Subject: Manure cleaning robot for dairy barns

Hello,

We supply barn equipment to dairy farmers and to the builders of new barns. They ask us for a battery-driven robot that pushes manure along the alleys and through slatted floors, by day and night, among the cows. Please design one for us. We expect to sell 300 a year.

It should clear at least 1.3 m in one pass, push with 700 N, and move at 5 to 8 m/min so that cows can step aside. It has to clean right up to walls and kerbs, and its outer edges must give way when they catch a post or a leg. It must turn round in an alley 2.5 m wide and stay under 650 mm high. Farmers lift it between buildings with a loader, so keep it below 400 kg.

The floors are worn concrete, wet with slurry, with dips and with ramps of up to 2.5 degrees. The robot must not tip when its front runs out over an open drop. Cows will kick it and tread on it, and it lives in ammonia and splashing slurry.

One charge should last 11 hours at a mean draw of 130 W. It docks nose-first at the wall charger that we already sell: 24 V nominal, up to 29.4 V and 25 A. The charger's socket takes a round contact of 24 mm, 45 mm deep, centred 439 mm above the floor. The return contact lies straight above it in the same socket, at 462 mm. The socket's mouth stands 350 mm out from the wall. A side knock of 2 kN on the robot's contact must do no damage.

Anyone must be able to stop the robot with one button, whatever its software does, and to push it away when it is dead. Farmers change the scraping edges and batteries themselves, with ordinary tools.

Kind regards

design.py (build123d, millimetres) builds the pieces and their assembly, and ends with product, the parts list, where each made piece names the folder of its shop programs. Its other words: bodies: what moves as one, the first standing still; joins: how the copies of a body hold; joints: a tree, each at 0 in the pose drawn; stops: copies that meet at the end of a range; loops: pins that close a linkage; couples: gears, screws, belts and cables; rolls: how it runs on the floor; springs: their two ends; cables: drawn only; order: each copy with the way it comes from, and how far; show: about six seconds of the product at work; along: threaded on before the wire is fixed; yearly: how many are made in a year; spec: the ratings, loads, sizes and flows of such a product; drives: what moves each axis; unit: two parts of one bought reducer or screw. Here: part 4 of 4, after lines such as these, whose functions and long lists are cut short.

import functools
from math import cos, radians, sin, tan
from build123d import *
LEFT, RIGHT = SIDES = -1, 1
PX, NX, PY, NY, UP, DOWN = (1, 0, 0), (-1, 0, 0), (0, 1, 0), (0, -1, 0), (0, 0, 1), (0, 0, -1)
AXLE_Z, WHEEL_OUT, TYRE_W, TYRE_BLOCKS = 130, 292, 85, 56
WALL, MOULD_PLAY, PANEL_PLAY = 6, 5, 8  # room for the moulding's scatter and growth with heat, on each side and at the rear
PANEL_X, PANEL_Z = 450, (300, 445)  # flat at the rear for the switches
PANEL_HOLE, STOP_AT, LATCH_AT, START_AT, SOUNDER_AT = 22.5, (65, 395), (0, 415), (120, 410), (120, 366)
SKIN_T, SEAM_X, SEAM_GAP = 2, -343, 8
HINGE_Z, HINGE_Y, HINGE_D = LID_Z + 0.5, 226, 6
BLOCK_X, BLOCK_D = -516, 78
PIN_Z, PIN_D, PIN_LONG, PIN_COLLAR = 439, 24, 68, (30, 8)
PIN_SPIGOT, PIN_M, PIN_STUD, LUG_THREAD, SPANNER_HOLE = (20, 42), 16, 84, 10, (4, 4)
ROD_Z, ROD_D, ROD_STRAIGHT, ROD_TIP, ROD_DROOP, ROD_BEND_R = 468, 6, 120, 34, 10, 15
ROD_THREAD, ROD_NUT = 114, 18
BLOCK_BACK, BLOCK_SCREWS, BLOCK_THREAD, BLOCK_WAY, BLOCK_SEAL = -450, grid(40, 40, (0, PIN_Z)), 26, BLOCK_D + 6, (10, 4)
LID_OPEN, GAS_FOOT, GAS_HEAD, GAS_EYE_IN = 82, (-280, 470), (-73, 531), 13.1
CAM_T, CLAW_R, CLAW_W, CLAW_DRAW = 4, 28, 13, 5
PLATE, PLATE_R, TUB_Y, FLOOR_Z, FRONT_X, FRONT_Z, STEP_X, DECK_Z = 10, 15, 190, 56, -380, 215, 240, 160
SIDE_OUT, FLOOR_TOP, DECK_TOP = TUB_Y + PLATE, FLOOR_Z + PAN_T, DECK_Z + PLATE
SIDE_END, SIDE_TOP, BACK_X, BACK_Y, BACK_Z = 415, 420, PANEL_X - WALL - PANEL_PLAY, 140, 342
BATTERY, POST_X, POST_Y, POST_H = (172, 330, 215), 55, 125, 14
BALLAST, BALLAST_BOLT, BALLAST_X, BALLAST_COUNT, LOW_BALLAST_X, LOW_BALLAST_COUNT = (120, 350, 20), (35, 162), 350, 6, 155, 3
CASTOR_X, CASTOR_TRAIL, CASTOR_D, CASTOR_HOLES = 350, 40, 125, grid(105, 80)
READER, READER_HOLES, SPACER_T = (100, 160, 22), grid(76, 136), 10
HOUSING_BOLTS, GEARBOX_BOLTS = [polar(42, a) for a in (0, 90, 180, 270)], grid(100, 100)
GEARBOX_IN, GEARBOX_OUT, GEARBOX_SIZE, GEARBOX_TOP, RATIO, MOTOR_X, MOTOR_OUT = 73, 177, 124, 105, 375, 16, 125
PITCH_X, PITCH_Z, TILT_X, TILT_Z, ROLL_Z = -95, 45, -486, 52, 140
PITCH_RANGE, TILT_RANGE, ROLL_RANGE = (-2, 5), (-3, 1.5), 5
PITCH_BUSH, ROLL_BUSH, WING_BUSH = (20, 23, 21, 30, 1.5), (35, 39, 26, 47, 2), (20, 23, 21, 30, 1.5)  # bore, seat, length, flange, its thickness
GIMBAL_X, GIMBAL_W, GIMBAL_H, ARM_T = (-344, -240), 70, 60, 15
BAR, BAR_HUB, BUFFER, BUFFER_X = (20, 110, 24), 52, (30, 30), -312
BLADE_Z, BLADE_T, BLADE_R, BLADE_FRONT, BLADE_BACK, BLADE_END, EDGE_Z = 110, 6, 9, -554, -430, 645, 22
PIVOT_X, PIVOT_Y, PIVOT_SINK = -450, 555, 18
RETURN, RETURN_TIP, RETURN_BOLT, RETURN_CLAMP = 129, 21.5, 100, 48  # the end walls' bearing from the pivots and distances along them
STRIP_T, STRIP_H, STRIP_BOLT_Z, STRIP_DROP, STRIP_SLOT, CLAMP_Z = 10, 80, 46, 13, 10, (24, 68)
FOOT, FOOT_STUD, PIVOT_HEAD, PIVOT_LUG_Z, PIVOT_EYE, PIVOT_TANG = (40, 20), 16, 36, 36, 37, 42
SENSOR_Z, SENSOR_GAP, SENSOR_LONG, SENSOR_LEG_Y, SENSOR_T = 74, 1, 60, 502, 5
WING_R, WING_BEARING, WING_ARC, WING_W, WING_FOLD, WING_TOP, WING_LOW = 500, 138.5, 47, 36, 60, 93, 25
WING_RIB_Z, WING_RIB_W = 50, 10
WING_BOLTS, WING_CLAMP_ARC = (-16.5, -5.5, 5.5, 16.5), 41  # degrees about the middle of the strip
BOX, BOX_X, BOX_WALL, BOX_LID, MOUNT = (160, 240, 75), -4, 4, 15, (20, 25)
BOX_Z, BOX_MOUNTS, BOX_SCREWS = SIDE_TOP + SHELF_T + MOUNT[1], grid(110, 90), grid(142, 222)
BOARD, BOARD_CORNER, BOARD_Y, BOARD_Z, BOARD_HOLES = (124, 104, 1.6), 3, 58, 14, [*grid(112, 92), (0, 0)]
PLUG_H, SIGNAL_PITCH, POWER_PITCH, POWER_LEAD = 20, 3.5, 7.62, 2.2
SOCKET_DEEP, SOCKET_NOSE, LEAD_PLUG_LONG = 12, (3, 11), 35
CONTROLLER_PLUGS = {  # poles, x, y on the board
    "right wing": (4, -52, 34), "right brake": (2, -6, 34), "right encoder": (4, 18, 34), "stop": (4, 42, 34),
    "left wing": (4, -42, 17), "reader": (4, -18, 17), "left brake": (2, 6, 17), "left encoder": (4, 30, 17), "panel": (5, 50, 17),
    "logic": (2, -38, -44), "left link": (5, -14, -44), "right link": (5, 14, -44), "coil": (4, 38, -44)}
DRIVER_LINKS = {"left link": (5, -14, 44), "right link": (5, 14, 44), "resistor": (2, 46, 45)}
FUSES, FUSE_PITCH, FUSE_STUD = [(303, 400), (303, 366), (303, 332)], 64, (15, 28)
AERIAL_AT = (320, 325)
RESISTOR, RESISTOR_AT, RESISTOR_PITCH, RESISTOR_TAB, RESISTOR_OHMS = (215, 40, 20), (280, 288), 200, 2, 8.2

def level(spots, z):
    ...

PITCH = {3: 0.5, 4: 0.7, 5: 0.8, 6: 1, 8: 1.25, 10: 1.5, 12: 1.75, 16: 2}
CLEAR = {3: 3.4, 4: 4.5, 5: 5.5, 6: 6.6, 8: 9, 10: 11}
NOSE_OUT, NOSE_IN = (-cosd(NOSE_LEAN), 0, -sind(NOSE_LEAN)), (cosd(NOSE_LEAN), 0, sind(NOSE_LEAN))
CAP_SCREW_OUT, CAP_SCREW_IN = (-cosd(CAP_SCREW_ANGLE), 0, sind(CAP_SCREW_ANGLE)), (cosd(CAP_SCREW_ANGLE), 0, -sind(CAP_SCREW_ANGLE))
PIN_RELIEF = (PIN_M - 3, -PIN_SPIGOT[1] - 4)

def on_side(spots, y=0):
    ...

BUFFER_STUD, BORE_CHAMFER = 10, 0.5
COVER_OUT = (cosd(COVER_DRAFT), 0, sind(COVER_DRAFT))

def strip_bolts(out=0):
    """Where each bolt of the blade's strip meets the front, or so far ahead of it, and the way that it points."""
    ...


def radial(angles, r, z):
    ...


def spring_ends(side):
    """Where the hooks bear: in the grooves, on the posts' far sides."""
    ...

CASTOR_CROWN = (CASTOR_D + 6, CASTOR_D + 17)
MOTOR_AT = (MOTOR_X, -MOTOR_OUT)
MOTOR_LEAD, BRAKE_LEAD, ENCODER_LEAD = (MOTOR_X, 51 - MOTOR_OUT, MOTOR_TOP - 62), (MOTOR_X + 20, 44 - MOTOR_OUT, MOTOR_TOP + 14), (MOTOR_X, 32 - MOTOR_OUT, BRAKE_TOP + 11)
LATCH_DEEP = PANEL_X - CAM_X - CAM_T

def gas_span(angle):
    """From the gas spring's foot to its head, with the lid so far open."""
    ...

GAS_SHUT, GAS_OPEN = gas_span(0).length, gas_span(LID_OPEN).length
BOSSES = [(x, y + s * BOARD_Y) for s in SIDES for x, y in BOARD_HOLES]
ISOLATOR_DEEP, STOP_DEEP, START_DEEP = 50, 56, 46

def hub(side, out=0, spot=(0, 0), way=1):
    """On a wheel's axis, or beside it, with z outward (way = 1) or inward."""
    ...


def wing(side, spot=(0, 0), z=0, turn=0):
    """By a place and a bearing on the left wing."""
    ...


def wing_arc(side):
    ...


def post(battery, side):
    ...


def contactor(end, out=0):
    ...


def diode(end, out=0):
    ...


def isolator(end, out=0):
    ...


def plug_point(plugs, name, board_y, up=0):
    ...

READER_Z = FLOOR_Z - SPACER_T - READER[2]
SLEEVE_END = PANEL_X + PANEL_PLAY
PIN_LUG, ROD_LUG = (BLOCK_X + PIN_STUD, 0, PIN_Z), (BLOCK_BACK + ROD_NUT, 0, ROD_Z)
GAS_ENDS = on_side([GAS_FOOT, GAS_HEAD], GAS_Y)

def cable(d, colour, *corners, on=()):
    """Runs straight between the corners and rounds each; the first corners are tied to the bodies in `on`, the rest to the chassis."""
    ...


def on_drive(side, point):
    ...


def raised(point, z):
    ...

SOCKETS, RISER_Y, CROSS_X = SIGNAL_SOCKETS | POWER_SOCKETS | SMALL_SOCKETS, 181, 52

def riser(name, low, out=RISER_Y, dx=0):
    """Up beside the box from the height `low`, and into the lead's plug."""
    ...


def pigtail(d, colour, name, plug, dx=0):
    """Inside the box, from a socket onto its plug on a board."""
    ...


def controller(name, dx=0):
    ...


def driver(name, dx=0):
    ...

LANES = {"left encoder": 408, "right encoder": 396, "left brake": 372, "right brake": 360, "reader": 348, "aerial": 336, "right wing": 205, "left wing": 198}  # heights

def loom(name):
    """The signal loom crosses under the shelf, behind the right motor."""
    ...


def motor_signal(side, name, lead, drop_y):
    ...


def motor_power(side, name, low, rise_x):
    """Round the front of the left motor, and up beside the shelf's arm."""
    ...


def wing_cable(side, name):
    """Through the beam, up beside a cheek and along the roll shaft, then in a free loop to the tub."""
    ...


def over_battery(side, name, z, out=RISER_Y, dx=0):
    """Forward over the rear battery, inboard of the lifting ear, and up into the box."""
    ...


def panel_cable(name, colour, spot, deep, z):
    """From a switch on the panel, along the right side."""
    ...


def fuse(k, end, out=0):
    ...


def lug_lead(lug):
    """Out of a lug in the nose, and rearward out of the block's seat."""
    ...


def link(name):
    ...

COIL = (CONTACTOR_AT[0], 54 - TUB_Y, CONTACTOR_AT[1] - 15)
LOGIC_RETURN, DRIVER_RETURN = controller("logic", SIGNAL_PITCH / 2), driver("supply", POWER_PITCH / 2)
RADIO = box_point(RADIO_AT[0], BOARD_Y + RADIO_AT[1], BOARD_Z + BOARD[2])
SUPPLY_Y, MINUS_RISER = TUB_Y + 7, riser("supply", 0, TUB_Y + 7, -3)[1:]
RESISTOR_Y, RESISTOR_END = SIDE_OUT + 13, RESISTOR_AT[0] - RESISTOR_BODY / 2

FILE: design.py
# Rails
#   24 V battery: two 12 V 100 Ah in series, 40 A main fuse, isolator.
#   24 V drive: from the isolator through the contactor to the driver board, 22 A peak on 6 mm2; there a 15 A fuse for each bridge.
#   24 V logic: from the isolator through a 5 A fuse and 1.5 mm2 to the controller board; its return goes to the driver board's supply plug.
#   24 V run: from the logic rail through the stop button and the start relay; it feeds the brakes and the gate drivers, and charges the drive rail before the contactor closes.
#   12 V gates, 0.5 A: from the run rail through a converter for 17 to 72 V, since the dock lifts that rail to 29.4 V.
#   24 V charge: charging pin, diode, 30 A fuse, main fuse; 25 A at most on 4 mm2; the contact rod is its return.
#     The diode keeps the pin dead off the dock, and sheds its 15 W into the side plate.
#   5 V, 1 A and 3.3 V, 0.6 A: converter and regulator on the controller board.
# Loads and inputs
#   Motors, 8 A rated, 0.5 ohm: a full bridge each on the driver board, whose comparators switch it off at 11 A; two-core 2.5 mm2 cables.
#   Brake resistor, 8.2 ohm 150 W: a chopper on the driver board, which lives on the drive rail itself, holds that rail under 33 V while a dead robot is hauled; 3.9 A, two-core 1.5 mm2 cable.
#   Brakes, 24 V 0.4 A: one switch each on the controller board, on the run rail; two-core cables.
#   Contactor coil, 24 V 0.3 A: a switch on the controller board, fed through the stop button's first contact and the start relay; four-core cable, with the mirror contact.
#   Stop button: four-core cable. After a stop, only the start button picks the relay up again, and only while the mirror contact shows the contactor open.
#   Start button with status lamp, and flashing sounder, 24 V 20 mA each: switches on the controller board; one five-core cable, and two cores on to the sounder. The sounder warns before and during a run.
#   Encoders, 3.3 V, and wing sensors, 24 V with 0 to 10 V out: inputs of the controller; four-core cables.
#   Tag reader, 5 V: RS-485 on the controller, with a TVS array at its plug; four-core cable.  Aerial: coaxial cable to the radio.
# The body is a splash hood, open below; the boards lie in a sealed box, the fuses under covers, and posts, studs, lugs and the backs of the switches wear boots.
CABLES = [
    cable(6, "red", post(0, RIGHT), raised(post(0, RIGHT), 470), raised(post(1, RIGHT), 470), post(1, RIGHT)),
    cable(6, "red", post(1, LEFT), raised(post(1, LEFT), 475), raised(fuse(0, -1, 37), 475), fuse(0, -1, 37), fuse(0, -1)),
    cable(6, "red", fuse(0, 1), fuse(0, 1, 85), isolator(-1, 30), isolator(-1)),
    cable(6, "red", isolator(1), isolator(1, 32), contactor(-1, 30), contactor(-1)),
    cable(6, "red", contactor(1), contactor(1, 22), raised(contactor(1, 22), 450), *over_battery(LEFT, "supply", 450, SUPPLY_Y, 3)),
    cable(6, "black", post(0, LEFT), raised(post(0, LEFT), MINUS_RISER[0][2]), (post(0, LEFT)[0], *MINUS_RISER[0][1:]), *MINUS_RISER),
    cable(5, "red", *lug_lead(PIN_LUG), raised(diode(-1, 60), 380), diode(-1, 60), diode(-1)),
    cable(5, "red", diode(1), diode(1, 20), raised(diode(1, 20), 462), (274, -140, 462), (274, -120, 420), (288, -120, FUSES[1][1]), fuse(1, -1)),
    cable(5, "red", fuse(1, 1), fuse(1, 1, 22), fuse(0, 1, 22), fuse(0, 1)),
    cable(5, "black", *lug_lead(ROD_LUG), (-330, -POST_Y, 485), raised(post(0, LEFT), 485), post(0, LEFT)),
    cable(6, "red", isolator(1), isolator(1, 82), raised(isolator(1, 82), FUSES[2][1]), fuse(2, 1)),
    cable(3, "red", fuse(2, -1), fuse(2, -1, 22), (260, -150, FUSES[2][1]), *over_battery(LEFT, "logic", 478, TUB_Y)),
    cable(4, "grey", COIL, (COIL[0], -120, COIL[2]), (350, -120, COIL[2]), (350, -120, 486), *over_battery(LEFT, "coil", 486, TUB_Y)),
    cable(6, "grey", *[(RESISTOR_END - ahead, -RESISTOR_Y, z) for ahead, z in ((0, RESISTOR_AT[1]), (50, RESISTOR_AT[1]), (50, 370))], *riser("resistor", SIDE_TOP, RESISTOR_Y)),
    panel_cable("stop", "yellow", STOP_AT, STOP_DEEP, 465), panel_cable("panel", "grey", START_AT, START_DEEP, 473),
    cable(4, "grey", *[(PANEL_X - START_DEEP - out, y, z) for out, (y, z) in ((0, START_AT), (14, START_AT), (14, SOUNDER_AT), (0, SOUNDER_AT))]),
    cable(3, "black", (AERIAL_AT[0], SIDE_OUT - 18, AERIAL_AT[1]), (AERIAL_AT[0], 160, AERIAL_AT[1]), (262, RISER_Y, LANES["aerial"]), *riser("aerial", LANES["aerial"])),
    cable(4, "grey", (0, 0, READER_Z + READER[2]), (0, 0, LANES["reader"]), *loom("reader")),
    motor_power(LEFT, "left motor", 280, -24), motor_power(RIGHT, "right motor", 265, 30),
    motor_signal(LEFT, "left brake", BRAKE_LEAD, 50), motor_signal(RIGHT, "right brake", BRAKE_LEAD, 50),
    motor_signal(LEFT, "left encoder", ENCODER_LEAD, 72), motor_signal(RIGHT, "right encoder", ENCODER_LEAD, 72),
    wing_cable(LEFT, "left wing"), wing_cable(RIGHT, "right wing"),
    *[pigtail(3, "grey", name, controller(name)) for name in CONTROLLER_PLUGS if name in SOCKETS], pigtail(2, "black", "aerial", RADIO),
    *[pigtail(5, "black", name, driver(name)) for name in ("left motor", "right motor")], pigtail(4, "grey", "resistor", plug_point(DRIVER_LINKS, "resistor", -BOARD_Y, PLUG_H)),
    pigtail(5, "red", "supply", driver("supply", -POWER_PITCH / 2), -3), pigtail(5, "black", "supply", DRIVER_RETURN, 3),
    cable(3, "black", LOGIC_RETURN, raised(LOGIC_RETURN, LOGIC_RETURN[2] + 26), raised(DRIVER_RETURN, LOGIC_RETURN[2] + 26), DRIVER_RETURN), link("left link"), link("right link"),
]


# Product

def made(name, material, finish, **more):
    return {name: {"folder": name.lower().replace(" ", "_"), "material": material, "finish": finish, **more}}


def bought(name, what, finish="stainless steel", **more):
    return {name: {"bought": what, "finish": finish, **more}}


def thread(male, d, start, end, pitch=None):
    return {"male": male, "d": d, "pitch": pitch or PITCH[d], "from": list(start), "to": list(end)}


def n(name, *numbers):
    return [f"{name}-{k}" for k in numbers]


def run(name, first, last):
    return n(name, *range(first, last + 1))


def put(copies, way=None, travel=40, **more):
    return {"put": [copies] if isinstance(copies, str) else copies, **({"from": [round(v, 4) for v in way], "travel": travel} if way else {}), **more}


STEEL, STAINLESS, ZINC, BRIGHT = "mild steel S235", "stainless steel 304", "zinc steel", "stainless steel"
GEARMOTOR = "hypoid gearmotor 24 V 150 W 3000 rpm with shaft-mounted gearbox 375:1, 80 N m and 160 at peak, hollow shaft 25, spring-applied brake 24 V and magnetic encoder"
GAS_SPRING = "gas spring 6/15, stainless, 345 long, stroke 140, 350 N, with eyes and studs M8"
WHEEL, CASTOR = "wheel 3.00-4, foam-filled tyre on a split rim", "swivel castor 125 x 45, 300 kg, sealed races"

HINGE, LATCH, CASE = "continuous hinge 50 x 1.5, stainless, cut to 452", "quarter-turn latch with long housing, detent and stops", "enclosure IP66 240 x 160 x 90"
CASSETTE = "cassette seal 35 x 52 x 10, three lips on a hardened stainless sleeve"
SCREWS = {"ISO4017 M10x160": ["Ballast bolt"], "ISO4017 M10x80": ["Low ballast bolt"], "ISO4017 M8x16": ["Tray bolt", "Strut bolt", "Rest bolt"], "ISO4017 M8x20": ["Body bolt"], "ISO4017 M8x35": ["Rear bolt"], "ROD M8x250": ["Tie rod"],
          "ISO7040 M8": ["Tie nut", "Bracket nut", "Gas nut"], "ISO2338 8x16": ["Hub dowel"], "ISO4032 M6": ["Lug nut"], "ISO4017 M10x20": ["Carrier bolt"], "ISO4762 M8x35": ["Balance screw"],
          "ISO4017 M10x30": ["Torque bolt"], "ISO4762 M8x20": ["Housing screw"], "ISO4017 M10x25": ["End bolt"], "ISO4017 M10x16": ["Hub bolt", "Castor bolt"], "ISO4762 M6x20": ["Rim screw"],
          "ISO7040 M6": ["Rim nut", "Guard nut"], "ISO4762 M8x16": ["Pin screw"], "ISO4762 M6x16": ["Shelf screw"], "ISO7380 M8x25": ["Strip screw", "Bracket screw"],
          "ISO7380 M6x12": ["Cover screw", "Mount screw"], "ISO10642 M8x25": ["Pivot screw", "Gearbox bolt"], "ISO7380 M8x20": ["Post screw"], "ISO7380 M6x20": ["Wing screw", "Guard screw"],
          "ISO4017 M6x10": ["Lug screw"], "ISO4035 M12x1": ["Sensor nut", "Aerial nut"], "ISO7089 M8": ["Body washer", "Rest washer", "Block washer"], "ISO7089 M6": ["Cover washer", "Shelf washer"], "ISO7380 M5x8": ["Cap screw"],
          "ISO7380 M5x10": ["Cam screw"], "ISO4762 M8x30": ["Block screw"], "ISO7380 M5x20": ["Isolator screw"], "ISO7040 M5": ["Isolator nut"], "ISO7380 M5x12": ["Switchgear screw", "Resistor screw"],
          "ISO7380 M6x40": ["Reader screw"], "ISO7045 M3x8": ["Board screw"], "ISO7045 M4x25": ["Box screw"], "BEARING 6205": ["Bearing outer ring", "Bearing inner ring"]}
CONNECTORS = {"Small": (12, 1, "keyed M12, 2 to 5 poles, 4 A, IP67", 14), "Aerial": (12, 1, "coaxial M12, 50 ohm, IP67", 14), "Large": (20, 1.5, "keyed M20, 2 poles, 40 A, IP67", 35)}  # thread, pitch, kind, grams


def lead_plug_entry(name, m, pitch, kind, grams):
    return bought(name, f"cable plug, {kind}", "black plastic", material="PA6-GF30", grams=grams, threads=[thread(False, m, (0, 0, 0), (0, 0, SOCKET_NOSE[1] - SOCKET_NOSE[0] + 1), pitch)])


PIECES = {name: entry for some in [
    made("Body", "HDPE", "#14a57c plastic"), made("Blade cover", "HDPE", "black plastic"), made("Shaft guard", "HDPE", "dark grey plastic"), made("Reader spacer", "HDPE", "black plastic"),
    made("Blade strip", "rubber NR", "black rubber"), made("Wing strip", "rubber NR", "black rubber"),
    made("Contact block", "acetal (POM)", "#eeeadc plastic", threads=[thread(False, PIN_M, (BLOCK_X + PIN_SPIGOT[1] + 1, 0, PIN_Z), (BLOCK_BACK, 0, PIN_Z))]),
    made("Charging pin", STAINLESS, BRIGHT, threads=[thread(True, PIN_M, (0, 0, PIN_RELIEF[1]), (0, 0, -PIN_STUD))]),
    made("Contact rod", STAINLESS, BRIGHT, threads=[thread(True, ROD_D, (0, 0, 0), (-ROD_THREAD, 0, 0))]),
    *[made(name, STEEL, ZINC) for name in ("Pan", "Deck", "Side plate", "Body bracket", "Gimbal lug", "Battery tray", "Battery strap", "Ballast plate", "Counterweight", "Stop bar",
                                           "Bearing housing", "Inner spacer", "Outer spacer", "Gear spacer", "Torque arm", "Box shelf", "Balance plate", "Carrier tube", "Carrier plate", "Block seat")],
    *[made(name, STAINLESS, BRIGHT) for name in ("Nose cap", "Lid", "Lid hook", "Latch cam", "Wheel shaft", "End washer", "Hub disc", "Pitch pin", "Roll shaft", "Blade plate", "Blade beam", "Cheek",
                                                 "End wall", "Pivot lug", "Cover tab", "Blade clamp", "Pivot pin", "Stop post", "Anchor post", "Sensor bracket", "Wing spring", "Wing hub",
                                                 "Wing top", "Wing rib", "Lever pin", "Wing wall", "Wing clamp", "Gimbal block", "Gimbal arm", "Hinge gutter", "Hinge strut", "Lid rib", "Cross rib", "Latch rest",
                                                 "Hinge tube", "Pin flag", "Blade lug", "Cover spine", "Wing lever")],
    made("Controller board", "FR4", "green plastic"), made("Driver board", "FR4", "green plastic"),
    *[bought(name, what) for what, names in SCREWS.items() for name in names],
    bought("Tab nut", "CLINCH M6", material="stainless steel 420"),  # the hardened kind, for stainless sheet
    bought("Insert", "INSERT M5x5", "brass"), bought("Floor gland", "GLAND M12", "grey plastic"),
    *[bought(f"{word} socket", f"panel socket with pigtail, {kind}", "nickel", material="brass C360", grams=g,
             threads=[thread(True, m, (0, 0, a), (0, 0, b), pitch) for a, b in ((0, -SOCKET_DEEP), SOCKET_NOSE)]) for word, (m, pitch, kind, g) in CONNECTORS.items()],
    *[lead_plug_entry(name, *CONNECTORS[word]) for name, word in (("Small lead plug", "Small"), ("Sensor plug", "Small"), ("Aerial plug", "Aerial"), ("Large lead plug", "Large"))],
    bought("Rod nut", "coupling nut DIN 6334 M6", material=STAINLESS, grams=8, threads=[thread(False, ROD_D, (0, 0, 0), (0, 0, ROD_NUT))]),
    bought("Panel nut", "panel nut M22 x 1.5", material=STAINLESS, grams=12, threads=[thread(False, 22, (0, 0, 0), (0, 0, 6), 1.5)]),
    *[bought(name, f"spacer sleeve 10 x 8.4 x {long}", material=STAINLESS, grams=g) for name, long, g in (("Body sleeve", WALL + MOULD_PLAY, 2), ("Rear sleeve", SLEEVE_END - BACK_X, 4))],
    *[bought(name, f"wedge-lock washer pair DIN 25201 M{m}", material="stainless steel 316", grams=g)
      for m, g, names in ((10, 2, ("Lock washer", "Ballast washer", "Castor washer", "Torque washer", "Carrier washer")), (8, 1.3, ("Housing washer", "Pin washer", "Balance washer"))) for name in names],
    bought("Sealing washer", "bonded seal M6, 6.7 x 11 x 1", material=STAINLESS, grams=0.5),
    bought("Strut washer", "heavy washer DIN 6340 M8", material=STAINLESS, grams=11),
    *[bought(f"{word} shim", f"slotted shim 35 x 30 x 1, slot {CLEAR[m]}", material=STAINLESS, grams=7) for word, m in (("Tray", 8), ("Carrier", 10))],
    bought("Cable lug", "tinned ring lug M6 for 4 mm2", "tin", material="copper", grams=3),
    *[bought(f"{word} socket nut", f"lock nut M{m} x {pitch}", "nickel", material="brass C360", grams=2, threads=[thread(False, m, (0, 0, 0), (0, 0, 3), pitch)])
      for word, (m, pitch, _, _) in CONNECTORS.items() if word != "Aerial"],
    bought("Gas tube", GAS_SPRING, material="stainless steel 316", grams=90), bought("Gas rod", GAS_SPRING, material="stainless steel 316", grams=55),
    bought("Gas stud", GAS_SPRING, material="stainless steel 316", grams=20, threads=[thread(True, 8, (0, 0, 0), (0, 0, -14))]),
    bought("Key", "parallel key DIN 6885 A 8 x 7 x 63", material=STAINLESS, grams=27),
    bought("Circlip", "circlip DIN 472 52 x 2", "blackened steel", material="spring steel", grams=9, flexible=True),
    bought("Lid gasket", "self-adhesive soft EPDM foam strip 12 x 4.5, 4 kPa", "black rubber", material="foam", grams=14),
    bought("Block seal", "soft EPDM foam tube 76 x 4, cut 10 long", "black rubber", material="foam", grams=2),
    bought("Battery pad", "self-adhesive EPDM foam strip 20 x 4, 200 long", "black rubber", material="foam", grams=3),
    bought("Tie sleeve", "rubber tube 8 x 12, 215 long", "black rubber", material="rubber EPDM", grams=15),
    *[bought(f"{word} boot", f"terminal boot {d} mm", "black rubber", material="rubber EPDM", grams=g) for word, d, g in (("Post", 18, 4), ("Stud", 10, 2), ("Lug", 12, 2), ("Switch", 20, 8))],
    bought("Grommet", "split push-in grommet 16 x 3, bore 5", "black rubber", material="rubber EPDM", grams=1),
    bought("Shaft seal", CASSETTE, "black rubber", material="rubber NBR", grams=22), bought("Seal sleeve", CASSETTE, material=STAINLESS, grams=18),
    bought("Torque bush", "rubber-metal bush 10 x 30 x 16", "black rubber", material="rubber NR", grams=30),
    *[bought(name, "flanged polymer bush {} x {} x {}".format(*size), "dark grey plastic", material="acetal (POM)", grams=g)
      for name, size, g in (("Pitch bush", PITCH_BUSH, 4), ("Roll bush", ROLL_BUSH, 9), ("Wing bush", WING_BUSH, 4))],
    *[bought(name, "rubber buffer {} x {} with stud M8".format(*size), "black rubber", material="rubber NR", grams=g, threads=[thread(True, 8, (0, 0, 0), (0, 0, -stud))])
      for name, size, stud, g in (("Buffer", BUFFER, BUFFER_STUD, 42), ("Pivot foot", FOOT, FOOT_STUD, 55))],
    bought("Box mount", "rubber mount 20 x 25, stud and socket M6", "black rubber", material="rubber NR", grams=18,
           threads=[thread(True, 6, (0, 0, 0), (0, 0, -10)), thread(False, 6, (0, 0, MOUNT[1]), (0, 0, MOUNT[1] - 8))]),
    bought("Tyre", WHEEL, "black rubber", material="rubber NR", grams=3000), bought("Rim", WHEEL, ZINC, material=STEEL, grams=700),
    bought("Castor plate", CASTOR, material=STAINLESS, grams=1000), bought("Castor fork", CASTOR, material=STAINLESS, grams=750), bought("Castor wheel", CASTOR, "white plastic", material="PA6", grams=420),
    bought("Gearbox housing", GEARMOTOR, "aluminium", material="aluminium A380", grams=3200, threads=[thread(False, 8, p, (p[0], 19 - GEARBOX_OUT, p[2])) for p in on_side(GEARBOX_BOLTS, -GEARBOX_OUT)]),
    bought("Gearbox output", GEARMOTOR, "blackened steel", material="case-hardening steel 16MnCr5", grams=1500),
    bought("Motor stator", GEARMOTOR, "black paint", material=STEEL, grams=2300), bought("Motor rotor", GEARMOTOR, "copper", material=STEEL, grams=1700),
    bought("Motor brake", GEARMOTOR, ZINC, material=STEEL, grams=900), bought("Motor encoder", GEARMOTOR, "black plastic", material="PA6-GF30", grams=60),
    bought("Fixed leaf", HINGE, material=STAINLESS, grams=170), bought("Lid leaf", HINGE, material=STAINLESS, grams=150),
    bought("Latch housing", LATCH, material=STAINLESS, grams=150, threads=[thread(True, 22, (0, 0, 0), (0, 0, -20), 1.5)]),
    bought("Latch spindle", LATCH, material=STAINLESS, grams=75, threads=[thread(False, 5, (0, 0, 0.3 - LATCH_DEEP - CAM_T), (0, 0, 9 - LATCH_DEEP))]),
    bought("Battery", "sealed lead battery 12 V 100 Ah", "dark grey plastic", material="ABS", grams=30000),
    *[bought(f"{word} fuse", f"covered fuse holder with fuse {amps} A 58 V", "black plastic", material="PBT-GF30", grams=60) for word, amps in (("Main", 40), ("Charge", 30), ("Logic", 5))],
    bought("Charge diode", "potted Schottky blocking diode 60 A 100 V with two studs, insulated base, IP67", "black plastic", material="PBT-GF30", grams=90),
    bought("Brake resistor", f"aluminium-housed braking resistor {RESISTOR_OHMS} ohm 150 W with lead, IP65", "aluminium", material="aluminium 6063-T6", grams=330),
    bought("Contactor", "sealed contactor 80 A with mirror contact, coil 24 V 7 W", "black plastic", material="PBT-GF30", grams=350),
    bought("Isolator", "battery isolator switch 100 A 48 V IP67", "red plastic", material="PBT-GF30", grams=200),
    bought("Stop button", "latching emergency stop switch 22 mm, two break contacts 24 V 3 A, IP67", "red plastic", material="PA6-GF30", grams=60, threads=[thread(True, 22, (0, 0, 0), (0, 0, -20), 1.5)]),
    *[bought(name, what, finish, material="PA6-GF30", grams=40, threads=[thread(True, 22, (0, 0, 0), (0, 0, -20), 1.5)]) for name, what, finish in (
        ("Start button", "push button 22 mm with lamp 24 V, one make contact 2 A, IP67", "green plastic"), ("Sounder", "flashing sounder 22 mm, 24 V 20 mA, 85 dB, IP66", "orange plastic"))],
    bought("Tag reader", "potted floor transponder reader 5 V 1 W, RS-485, IP68", "blue plastic", material="PBT-GF30", grams=500),
    bought("Aerial", "stub aerial 2.4 GHz, M12", "black plastic", material="ABS", grams=35, threads=[thread(True, 12, (0, 0, 0), (0, 0, -18), 1)]),
    bought("Wing sensor", "analogue inductive sensor M12 x 1, 0 to 6 mm, 24 V, 0 to 10 V, IP68", material=STAINLESS, grams=35, threads=[thread(True, 12, (0, 0, 0), (0, 0, SENSOR_LONG), 1)]),
    bought("Control box", CASE, "light grey plastic", material="PC", grams=560, threads=[
        *[thread(False, 4, p, raised(p, BOX[2] - 14)) for p in level(BOX_SCREWS, BOX[2])], *[thread(False, 3, p, raised(p, BOARD_Z - 9)) for p in level(BOSSES, BOARD_Z)]]),
    bought("Box lid", "lid with seal for " + CASE, "clear", material="PC", grams=230),
    *[bought(f"{word} pole plug", f"keyed board connector, {poles} poles at 3.5 mm, 8 A", "green plastic", material="PA6-GF30 V0", grams=poles) for word, poles in (("Two", 2), ("Four", 4), ("Five", 5))],
    bought("Power plug", "keyed board connector, 2 poles at 7.62 mm, 41 A", "green plastic", material="PA6-GF30 V0", grams=14),
] for name, entry in some.items()}

NAMED_SIDES = [(1, LEFT, "left"), (2, RIGHT, "right")]
WING_WELDED = ("Wing hub", "Wing wall", "Wing top", "Wing rib", "Wing lever", "Lever pin")
LOW_BALLAST = run("Ballast plate", BALLAST_COUNT + 1, BALLAST_COUNT + LOW_BALLAST_COUNT)


def share(name, k, each):
    """The copies of side k, where each side has so many."""
    return run(name, (k - 1) * each + 1, k * each)


def one(k, *names):
    return [f"{name}-{k}" for name in names]


BODIES = {
    "chassis": ["Pan-1"],
    **{f"{side} wheel": [*one(k, "Wheel shaft", "Key", "Inner spacer", "Seal sleeve", "End washer", "Lock washer", "End bolt", "Gear spacer", "Tyre", "Rim", "Hub disc", "Gearbox output"),
                         *share("Bearing inner ring", k, 2), *share("Hub bolt", k, 2), *share("Hub dowel", k, 2), *share("Rim screw", k, 4), *share("Rim nut", k, 4)] for k, _, side in NAMED_SIDES},
    **{f"{side} rotor": one(k, "Motor rotor") for k, _, side in NAMED_SIDES},
    "castor fork": ["Castor fork-1"], "castor wheel": ["Castor wheel-1"],
    "gimbal": [*one(1, "Gimbal block", "Hinge tube"), *n("Gimbal arm", 1, 2), *n("Pitch bush", 1, 2), *n("Roll bush", 1, 2),
               "Balance plate-1", *run("Balance washer", 1, 4), *run("Balance screw", 1, 4), *LOW_BALLAST, *run("Ballast washer", 5, 8), *run("Low ballast bolt", 1, 4)],
    "yoke": [*one(1, "Roll shaft", "Stop bar"), "Hinge tube-2", *n("Cheek", 1, 2), *n("Pitch bush", 3, 4), *one(3, "End washer", "Lock washer", "End bolt")],
    "blade": [*one(1, "Blade plate", "Blade beam", "Blade strip", "Blade clamp", "Blade cover", "Cover spine"), *one(2, "Pitch pin", "Pin flag", "Pin washer", "Pin screw"),
              *[c for name, count in (("Blade lug", 2), ("End wall", 2), ("Pivot lug", 2), ("Cover tab", 4), ("Tab nut", 4), ("Strip screw", 11), ("Cover screw", 4), ("Cover washer", 4), ("Grommet", 2),
                                      ("Pivot pin", 2), ("Pivot foot", 2), ("Pivot screw", 2), ("Stop post", 4), ("Anchor post", 2), ("Post screw", 6), ("Sensor bracket", 2), ("Bracket screw", 4),
                                      ("Bracket nut", 4), ("Wing sensor", 2), ("Sensor plug", 2), ("Sensor nut", 4), ("Wing spring", 2))
                for c in run(name, 1, count)]],
    **{f"{side} wing": [*one(k, *WING_WELDED, "Wing strip", "Wing clamp"), *share("Wing bush", k, 2), *share("Wing screw", k, 4)] for k, _, side in NAMED_SIDES},
    "lid": [*one(1, "Lid", "Lid leaf", "Cross rib", "Lid hook", "Lid gasket"), *n("Lid rib", 1, 2), *one(2, "Gas stud", "Gas nut")],
    "gas rod": ["Gas rod-1"], "gas tube": ["Gas tube-1"], "latch": one(1, "Latch spindle", "Latch cam", "Cam screw"),
}

CONTROLLER_HEADERS, DRIVER_HEADERS = [*run("Two pole plug", 1, 3), *run("Four pole plug", 1, 7), *run("Five pole plug", 1, 3)], ["Two pole plug-4", *n("Five pole plug", 4, 5), *run("Power plug", 1, 3)]

# Chassis and carrier are MAG welded, with fillets of 5 at the pan, 7 at deck and brackets, and 4 at the carrier's tube.
# Blade, wings, link, yoke, pins, struts and hook are TIG welded; hinge, gutter and lid ribs are spot welded.
# All lugs are welded with a pin through them. Screws without a lock nut or lock washer go in with thread-locker.
# The inserts are melted into the body
JOINS = [
    ["Deck-1", "Pan-1", "weld"], *[[c, "Blade plate-1", "weld"] for c in ("Blade beam-1", "Cover spine-1", *run("Cover tab", 1, 4))],
    *[[c, "Carrier tube-1", "weld"] for c in ("Block seat-1", *n("Carrier plate", 1, 2))], ["Block seal-1", "Contact block-1", "press"],
    *[[f"Switch boot-{k}", on, "press"] for k, on in enumerate(one(1, "Stop button", "Start button", "Sounder"), 1)],
    ["Fixed leaf-1", "Nose cap-1", "weld"], ["Lid leaf-1", "Lid-1", "weld"], ["Lid gasket-1", "Lid-1", "glue"],
    ["Hinge gutter-1", "Fixed leaf-1", "weld"], ["Cross rib-1", "Lid-1", "weld"], ["Lid hook-1", "Cross rib-1", "weld"], *[[*one(k, "Tab nut", "Cover tab"), "press"] for k in range(1, 5)],
    *[[c, "Body-1", "press"] for c in n("Insert", 1, 2)], *[[c, "Blade beam-1", "press"] for c in n("Grommet", 1, 2)],
    *[[c, on, "press"] for k, on in enumerate(("Isolator-1", "Contactor-1", "Charge diode-1"), 1) for c in share("Stud boot", k, 2)],
    *[[c, "Controller board-1", "solder"] for c in CONTROLLER_HEADERS], *[[c, "Driver board-1", "solder"] for c in DRIVER_HEADERS],
    *[join for k in (1, 2) for join in [
        *[[f"{a}-{k}", f"{b}-1", "weld"] for a, b in (("Side plate", "Pan"), ("Side plate", "Deck"), ("Gimbal lug", "Pan"), ("Blade lug", "Blade beam"), ("Blade lug", "Blade plate"), ("Cheek", "Roll shaft"),
                                                         ("End wall", "Blade plate"), ("Gimbal arm", "Gimbal block"), ("Gimbal arm", "Hinge tube"), ("Hinge strut", "Hinge gutter"), ("Lid rib", "Lid"), ("Lid rib", "Cross rib"))],
        [f"Cheek-{k}", "Hinge tube-2", "weld"],
        *[[*one(k, a, b), "weld"] for a, b in (("Body bracket", "Side plate"), ("Pivot lug", "End wall"), ("Wing wall", "Wing hub"), ("Wing top", "Wing hub"), ("Wing top", "Wing wall"),
                                               ("Wing rib", "Wing wall"), ("Wing rib", "Wing hub"), ("Wing lever", "Wing hub"), ("Lever pin", "Wing lever"), ("Pin flag", "Pitch pin"))],
        *[[c, f"Bearing housing-{k}", "press"] for c in [*share("Bearing outer ring", k, 2), f"Shaft seal-{k}"]],
        *[[c, f"Wheel shaft-{k}", "press"] for c in [*share("Bearing inner ring", k, 2), *share("Hub dowel", k, 2), f"Seal sleeve-{k}", f"Key-{k}"]],
        *[[c, f"{on}-{k}", "press"] for name, on in (("Wing bush", "Wing hub"), ("Pitch bush", "Hinge tube"), ("Post boot", "Battery")) for c in share(name, k, 2)],
        [f"Roll bush-{k}", "Gimbal block-1", "press"], [*one(k, "Torque bush", "Torque arm"), "press"], [*one(k, "Lug boot", "Cable lug"), "press"],
        *[[c, f"Battery tray-{k}", "glue"] for c in share("Battery pad", k, 2)], [*one(k, "Circlip", "Bearing housing"), "snap"]]],
]


def hinge_joint(name, on, moves, point, axis, **more):
    return {"name": name, "type": "hinge", "on": on, "moves": moves, "at": list(point), "axis": list(axis), **more}


UNLATCHED = {"latch": 90}

JOINTS = [
    *[hinge_joint(f"{side} wheel", "chassis", f"{side} wheel", (0, s * WHEEL_OUT, AXLE_Z), NY) for _, s, side in NAMED_SIDES],
    *[hinge_joint(f"{side} rotor", "chassis", f"{side} rotor", on_drive(s, (*MOTOR_AT, GEARBOX_TOP)), UP) for _, s, side in NAMED_SIDES],
    hinge_joint("castor swivel", "chassis", "castor fork", (CASTOR_X, 0, CASTOR_CROWN[1]), UP),
    hinge_joint("castor wheel", "castor fork", "castor wheel", (CASTOR_X + CASTOR_TRAIL, 0, CASTOR_D / 2), NY),
    # The blade lies on its strips by its own weight, and follows the floor's dips and cross falls.
    hinge_joint("blade pitch", "chassis", "gimbal", (PITCH_X, 0, PITCH_Z), PY, range=list(PITCH_RANGE), holds_by="load"),
    hinge_joint("blade roll", "gimbal", "yoke", (GIMBAL_X[0], 0, ROLL_Z), PX, range=[-ROLL_RANGE, ROLL_RANGE], holds_by="load"),
    hinge_joint("blade tilt", "yoke", "blade", (TILT_X, 0, TILT_Z), PY, range=list(TILT_RANGE), after={"blade pitch": PITCH_RANGE[1]}, holds_by="load"),
    *[hinge_joint(f"{side} wing", "blade", f"{side} wing", (PIVOT_X, s * PIVOT_Y, WING_RIB_Z), (0, 0, s), range=[0, WING_FOLD]) for _, s, side in NAMED_SIDES],
    hinge_joint("latch", "chassis", "latch", (PANEL_X, *LATCH_AT), PX, range=[0, 90], holds_by=["Latch housing-1", "Latch spindle-1"]),
    # The gas spring holds the open lid by pushing it against its own end stop, and has no brake
    hinge_joint("lid", "chassis", "lid", (SEAM_X, 0, HINGE_Z), NY, range=[0, LID_OPEN], after=UNLATCHED, holds_by=["Gas tube-1", "Gas rod-1"]),
    hinge_joint("gas spring swing", "chassis", "gas rod", GAS_ENDS[0], NY, range=[0, round(gas_span(0).get_angle(gas_span(LID_OPEN)), 2)], after=UNLATCHED),
    {"name": "gas spring stroke", "type": "slide", "on": "gas rod", "moves": "gas tube", "at": list(GAS_ENDS[0]), "axis": list(gas_span(0).normalized()),
     "range": [0, round(GAS_OPEN - GAS_SHUT, 2)], "after": UNLATCHED},
]

STOPS = [
    *[{"joint": joint, "at": angle, "between": pair} for joint, angles, pairs in (
        ("blade pitch", PITCH_RANGE, (one(1, "Gimbal arm", "Buffer"), one(1, "Roll shaft", "Pan"))),
        ("blade roll", (-ROLL_RANGE, ROLL_RANGE), (["Stop bar-1", "Gimbal arm-2"], one(1, "Stop bar", "Gimbal arm"))),
        ("blade tilt", TILT_RANGE, (one(1, "Blade beam", "Cheek"), one(1, "Blade plate", "Cheek")))) for angle, pair in zip(angles, pairs)],
    *[{"joint": f"{side} wing", "at": angle, "between": [f"Wing top-{k}", f"Stop post-{2 * k - inner}"]} for k, _, side in NAMED_SIDES for angle, inner in ((0, 0), (WING_FOLD, 1))],
    {"joint": "lid", "at": LID_OPEN, "between": ["Gas tube-1", "Gas rod-1"]},
]


def toward(place, way=UP):
    """A direction of a placed piece, in the robot's frame."""
    return (place * Pos(way)).position - place.position


def hub_steps(k, s):
    out, inward = (0, s, 0), (0, -s, 0)
    bearing = lambda j: put([f"Bearing outer ring-{j}", f"Bearing inner ring-{j}"], out, 90)
    return [
        {"group": f"shaft {k}", "steps": [put(f"Wheel shaft-{k}"), put(share("Hub dowel", k, 2), out, 20)]},
        {"group": f"hub {k}", "steps": [put(f"Bearing housing-{k}"), bearing(2 * k - 1), put(one(k, "Outer spacer", "Inner spacer"), out, 70), bearing(2 * k), put(f"Circlip-{k}", out, 20),
                                        put(one(k, "Shaft seal", "Seal sleeve"), out, 20), put(f"@shaft {k}", out, 215), put(f"Gear spacer-{k}", inward, 135), put(f"Key-{k}", toward(hub(s), PY), 20)]},
        put(f"@hub {k}", out, 145), put(share("Housing washer", k, 4), out), put(share("Housing screw", k, 4), out),
        {"group": f"arm {k}", "steps": [put(f"Torque arm-{k}"), put(f"Torque bush-{k}", out, 20)]},
        {"group": f"drive {k}", "steps": [put(one(k, "Gearbox housing", "Gearbox output", "Motor stator", "Motor rotor", "Motor brake", "Motor encoder")), put(f"@arm {k}", out), put(share("Gearbox bolt", k, 4), out)]},
        put(f"@drive {k}", path=[[0, -s * 120, 0], [0, 0, 380]]), put(f"Torque washer-{k}", inward, 20), put(f"Torque bolt-{k}", inward),
        put(f"End washer-{k}", inward, 20), put(f"Lock washer-{k}", inward, 20), put(f"End bolt-{k}", inward, 30),
        {"group": f"wheel {k}", "steps": [put(one(k, "Tyre", "Rim")), put(f"Hub disc-{k}", out, 60), put(share("Rim screw", k, 4), out, 70), put(share("Rim nut", k, 4), inward, 60)]},
        put(f"@wheel {k}", out, 80), put(share("Hub bolt", k, 2), out, 60),
    ]


def wing_group(k, s):
    inside = toward(wing_arc(s), NX)
    return {"group": f"wing {k}", "steps": [
        put(f"Wing hub-{k}"), put(f"Wing wall-{k}", UP, 100), put(f"Wing rib-{k}", DOWN, 60), put(f"Wing lever-{k}", UP, 60), put(f"Lever pin-{k}", DOWN, 50), put(f"Wing top-{k}", UP, 30),
        put(f"Wing bush-{2 * k - 1}", DOWN, 30), put(f"Wing bush-{2 * k}", UP, 30),
        put(f"Wing strip-{k}", DOWN, 100), put(f"Wing clamp-{k}", inside, 80),
        *[put(c, toward(wing_arc(s), -Vector(way)), 50) for c, (_, way) in zip(share("Wing screw", k, 4), radial(WING_BOLTS, 1, 0))]]}


def blade_end_steps(k, s):
    return [put(f"Sensor bracket-{k}", DOWN, 110), put(share("Bracket screw", k, 2), UP), put(share("Bracket nut", k, 2), DOWN, 100), put(f"Wing sensor-{k}", (0, s, 0), 70), put(f"Sensor nut-{2 * k - 1}", (0, s, 0), 40),
            put(f"Sensor nut-{2 * k}", (0, -s, 0), 40), put(f"Sensor plug-{k}", (0, -s, 0), 20), put(f"@wing {k}", (0, s, 0), 150),
            put(f"Pivot pin-{k}", DOWN, 110), put(f"Pivot screw-{k}", UP), put(f"Pivot foot-{k}", DOWN),
            put([*share("Stop post", k, 2), f"Anchor post-{k}"], DOWN, 110), put(share("Post screw", k, 3), UP), put(f"Wing spring-{k}", DOWN, 50)]


def pin_steps(k):
    return [{"group": f"pin {k}", "steps": [put(f"Pitch pin-{k}"), put(f"Pin flag-{k}", NY, 20)]}, put(f"@pin {k}", NY, 172), put(f"Pin washer-{k}", NY, 20), put(f"Pin screw-{k}", NY, 25)]


ORDER = [
    put("Pan-1"), put("Gimbal lug-1", UP, 150), put("Gimbal lug-2", UP, 150), put("Deck-1", UP, 60),
    *[step for k, s, _ in NAMED_SIDES for step in (put(f"Side plate-{k}", (0, s, 0)), put(f"Body bracket-{k}", (0, s, 0)))],
    put(one(1, "Castor plate", "Castor fork", "Castor wheel"), DOWN, 120), put(run("Castor washer", 1, 4), DOWN, 160), put(run("Castor bolt", 1, 4), DOWN, 160),
    *[put(c, UP, 380) for c in run("Ballast plate", 1, BALLAST_COUNT)], put(n("Counterweight", 1, 2), DOWN, 140), put(run("Ballast washer", 1, 4), UP), put(run("Ballast bolt", 1, 4), UP, 180),
    put("Reader spacer-1", DOWN), put("Tag reader-1", DOWN), put(run("Reader screw", 1, 4), DOWN, 50), put(n("Buffer", 1, 2), UP),
    {"group": "link", "steps": [put("Gimbal block-1"), put("Hinge tube-1", UP), put("Gimbal arm-1", NY), put("Gimbal arm-2", PY), put("Pitch bush-1", NY), put("Pitch bush-2", PY), put("Roll bush-1", NX), put("Roll bush-2", PX)]},
    put("@link", UP, 400), *pin_steps(1),
    {"group": "yoke", "steps": [put("Roll shaft-1"), put("Cheek-1", NY), put("Cheek-2", PY), put("Hinge tube-2", NY, 110), put("Pitch bush-3", NY), put("Pitch bush-4", PY)]},
    put("@yoke", NX, 180), put("Stop bar-1", path=[[25, 0, 0], [0, 0, 320]]), put("End washer-3", PX, 20), put("Lock washer-3", PX, 20), put("End bolt-3", PX, 30),
    *hub_steps(1, LEFT), *hub_steps(2, RIGHT), put("Floor gland-1", UP),
    put("Balance plate-1", UP, 400), put(run("Balance washer", 1, 4), UP), put(run("Balance screw", 1, 4), UP, 60),
    *[put(c, UP, 380) for c in LOW_BALLAST], put(run("Ballast washer", 5, 8), UP), put(run("Low ballast bolt", 1, 4), UP, 100),
    put(one(1, "Main fuse", "Charge fuse", "Logic fuse", "Contactor", "Charge diode"), PY), put(run("Switchgear screw", 1, 10), path=[[0, 80, 0], [0, 0, 150]]),
    put(run("Stud boot", 3, 6), PY, 20), put("Aerial-1", PY), put("Aerial nut-1", NY, 20), put("Brake resistor-1", NY), put(n("Resistor screw", 1, 2), NY),
    *[{"group": f"tray {k}", "steps": [put(f"Battery tray-{k}"), put(share("Tie rod", k, 2), UP), put(share("Tie nut", k, 2), DOWN),
                                        put(share("Tie sleeve", k, 2), UP, 250), put(share("Battery pad", k, 2), UP)]} for k in (1, 2)],
    put("@tray 1", UP, 360), put("@tray 2", UP, 360), put(run("Tray shim", 1, 8), UP, 60), put(run("Tray bolt", 1, 4), PY, 25), put(run("Tray bolt", 5, 8), NY, 25),
    {"group": "driver", "steps": [put("Driver board-1"), put(DRIVER_HEADERS, UP)]}, {"group": "controller", "steps": [put("Controller board-1"), put(CONTROLLER_HEADERS, UP)]},
    {"group": "box", "steps": [put("Box shelf-1"), put(run("Box mount", 1, 4), UP), put("Control box-1", UP), put(run("Sealing washer", 1, 4), UP, 110), put(run("Mount screw", 1, 4), UP, 110),
                               put("@driver", UP, 110), put("@controller", UP, 110), put(run("Board screw", 1, 10), UP, 100),
                               put([*run("Small socket", 1, 9), "Aerial socket-1"], PY), put([*run("Small socket", 10, 12), *run("Large socket", 1, 3)], NY),
                               put([*run("Small socket nut", 1, 9), "Small socket nut-13"], path=[[0, -20, 0], [0, 0, 70]]),
                               put([*run("Small socket nut", 10, 12), *run("Large socket nut", 1, 3)], path=[[0, 20, 0], [0, 0, 70]]), put("Box lid-1", UP), put(run("Box screw", 1, 4), UP)]},
    put("@box", UP, 150), put(run("Shelf washer", 1, 4), UP, 130), put(run("Shelf screw", 1, 4), UP, 130),
    put([*run("Small lead plug", 1, 9), "Aerial plug-1"], PY), put([*run("Small lead plug", 10, 12), *run("Large lead plug", 1, 3)], NY),
    {"group": "shell", "steps": [
        put("Body-1"), put(n("Insert", 1, 2), CAP_SCREW_OUT, 20),
        put("Shaft guard-1", NOSE_OUT), put(n("Guard screw", 1, 2), NOSE_OUT), put(n("Guard nut", 1, 2), NOSE_IN, 20),
        put(one(1, "Stop button", "Start button", "Sounder", "Isolator"), PX, 100), put(one(1, "Latch housing", "Latch spindle"), PX, 150), put(run("Panel nut", 1, 4), NX, 110),
        put(n("Isolator screw", 1, 2), PX), put(n("Isolator nut", 1, 2), path=[[-160, 0, 0], [0, 0, 250]]), put([*n("Stud boot", 1, 2), *run("Switch boot", 1, 3)], NX, 30)]},
    put("@shell", UP, 520),
    *[put(c, (0, s, 0)) for k, s, _ in NAMED_SIDES for c in (share("Body sleeve", k, 4), share("Body washer", k, 4), share("Body bolt", k, 4))],
    *[put(c, PX) for c in (n("Rear sleeve", 1, 2), n("Body washer", 9, 10), n("Rear bolt", 1, 2))],
    *[put(c, path=[[-100, 0, 0], [0, 0, 260]]) for c in ("Latch rest-1", n("Rest washer", 1, 2), n("Rest bolt", 1, 2))], put("Latch cam-1", NX, 20), put("Cam screw-1", NX, 20),
    {"group": "rod", "steps": [put("Contact rod-1"), put("Rod nut-1", PX, 115)]},
    {"group": "carrier", "steps": [
        put("Carrier tube-1"), put("Carrier plate-1", NY), put("Carrier plate-2", PY), put("Block seat-1", UP),
        put("Contact block-1", NX), put(run("Block washer", 1, 4), PX, 50), put(run("Block screw", 1, 4), PX, 70), put("Block seal-1", NX, 60), put("Charging pin-1", NX, 100), put("@rod", NX, 110),
        *[put(c, PX, 50) for c in ("Rod nut-2", n("Cable lug", 1, 2), one(1, "Lug screw", "Lug nut"), n("Lug boot", 1, 2))]]},
    put("@carrier", path=[[190, 0, 0], [0, 0, 260]]), put(n("Carrier shim", 1, 3), UP, 120), put(n("Carrier shim", 2, 4), UP, 50),
    *[put(share(name, k, 2), (0, -s, 0), 25) for k, s, _ in NAMED_SIDES for name in ("Carrier washer", "Carrier bolt", "Strut washer", "Strut bolt")],
    put(n("Battery", 1, 2), UP, 350), put(n("Battery strap", 1, 2), UP, 130), put(run("Tie nut", 5, 8), UP, 120), put(run("Post boot", 1, 4), UP, 120),
    {"group": "gutter", "steps": [put("Hinge gutter-1"), put(n("Hinge strut", 1, 2), DOWN)]},
    {"group": "top", "steps": [put("Nose cap-1"), put(one(1, "Fixed leaf", "Lid leaf"), DOWN), put("Lid-1", UP), put(n("Lid rib", 1, 2), DOWN), put("Cross rib-1", DOWN), put("Lid hook-1", DOWN),
                               put("@gutter", DOWN), put("Lid gasket-1", path=[[17, 0, 0], [0, 0, -36], [45, 0, 0], [0, 0, -200]]),
                               put([*one(1, "Gas rod", "Gas tube"), *n("Gas stud", 1, 2)], NY), put(n("Gas nut", 1, 2), PY)]},
    # The strut bolts stand loose until the top has slid onto them, and are then tightened through the open lid.
    put("@top", path=[[-18, 0, 0], [0, 0, 260]]), put(n("Cap screw", 1, 2), CAP_SCREW_OUT, 20),
    wing_group(1, LEFT), wing_group(2, RIGHT),
    {"group": "blade", "steps": [
        put("Blade plate-1"), put("Blade beam-1", DOWN, 100), put(n("End wall", 1, 2), DOWN, 100), put(n("Blade lug", 1, 2), DOWN, 80), put("Cover spine-1", UP),
        *[put(f"Pivot lug-{k}", toward(wing(s, turn=RETURN), NX), 30) for k, s, _ in NAMED_SIDES],
        put(run("Cover tab", 1, 4), UP), put(run("Tab nut", 1, 4), -Vector(COVER_OUT), 15), put("Blade strip-1", DOWN, 100), put("Blade clamp-1", DOWN, 100), put(run("Strip screw", 1, 9), NX),
        *[put(c, -Vector(way)) for c, (_, way) in zip(n("Strip screw", 10, 11), strip_bolts()[9:])],
        *blade_end_steps(1, LEFT), *blade_end_steps(2, RIGHT), put(n("Grommet", 1, 2), PX, 20),
        put("Blade cover-1", UP, 140), put(run("Cover washer", 1, 4), COVER_OUT, 20), put(run("Cover screw", 1, 4), COVER_OUT, 20)]},
    put("@blade", NX, 160), *pin_steps(2),
]

# Beside the push the strips drag with 70 N. Strips and castor then carry 800 N, the wheels 2570: they need a grip of 0.30, where wet concrete gives 0.4 or more.
# That holds the course with the push 110 off centre. A motor draws 3.7 A at work and 5 A when its tyre slips, so 4.5 A, or a slew on the gyroscope, marks an obstacle.
# With the blade hanging over a drop, the centre of mass lies 26 behind the axle and 225 N stay on the castor.
PUSH = 700  # N on the blade

product = {
    "name": "Barn manure scraper robot", "yearly": 300,
    "pieces": PIECES, "bodies": BODIES, "joins": JOINS, "joints": JOINTS, "stops": STOPS,
    "loops": [{"between": ["gas tube", "lid"], "at": list(GAS_ENDS[1]), "axis": list(NY)}],
    "couples": [{"follows": f"{side} rotor", "drive": f"{side} wheel", "ratio": -s * RATIO, "between": one(k, "Motor rotor", "Gearbox output"), "unit": True} for k, s, side in NAMED_SIDES],
    # The gearbox's rated 80 N m are 6 A at 0.06 N m/A x 375 x 0.6. The controller allows 9 A, 120 N m, for seconds; the driver's trip at 11 A gives 147, under the gearbox's peak of 160.
    "drives": [{"joint": f"{side} wheel", "by": one(k, "Motor stator", "Motor rotor"), "rated": 80, "peak": 120, "speed": 48, "brake": True} for k, _, side in NAMED_SIDES],
    "rolls": {"along": list(NX), "wheels": [["left wheel", "Tyre-1"], ["right wheel", "Tyre-2"], ["castor wheel", "Castor wheel-1"]]},
    "springs": [{"copy": f"Wing spring-{k}", "from": ["blade", list(spring_ends(s)[0])], "to": [f"{side} wing", list(spring_ends(s)[1])]} for k, s, side in NAMED_SIDES],
    "cables": CABLES, "order": ORDER,
    "show": [{"move": {"roll": -250, "castor swivel": 180}, "seconds": 1}, {"move": {"roll": 250, "castor swivel": 360, "right wing": 45}, "seconds": 1.5},
             {"move": {"roll": 550, "left wing": 55, "blade pitch": 5}, "seconds": 1.2}, {"move": {"roll": 800, "blade tilt": -3, "blade roll": 1.5}, "seconds": 1},
             {"move": {"roll": 1200, "left wing": 0, "right wing": 0, "blade pitch": 0, "blade tilt": 0, "blade roll": 0}, "seconds": 1.5}],
    "spec": {"grams": 300000, "volts": 24, "watts": 130, "run_hours": 11, "loads": [{"on": "Blade plate-1", "newtons": PUSH, "way": list(PX), "at": [BLADE_FRONT, 0, STRIP_BOLT_Z]},
                                                                              *[{"joint": f"{side} wheel", "newton_metres": 80} for _, _, side in NAMED_SIDES]]},
}
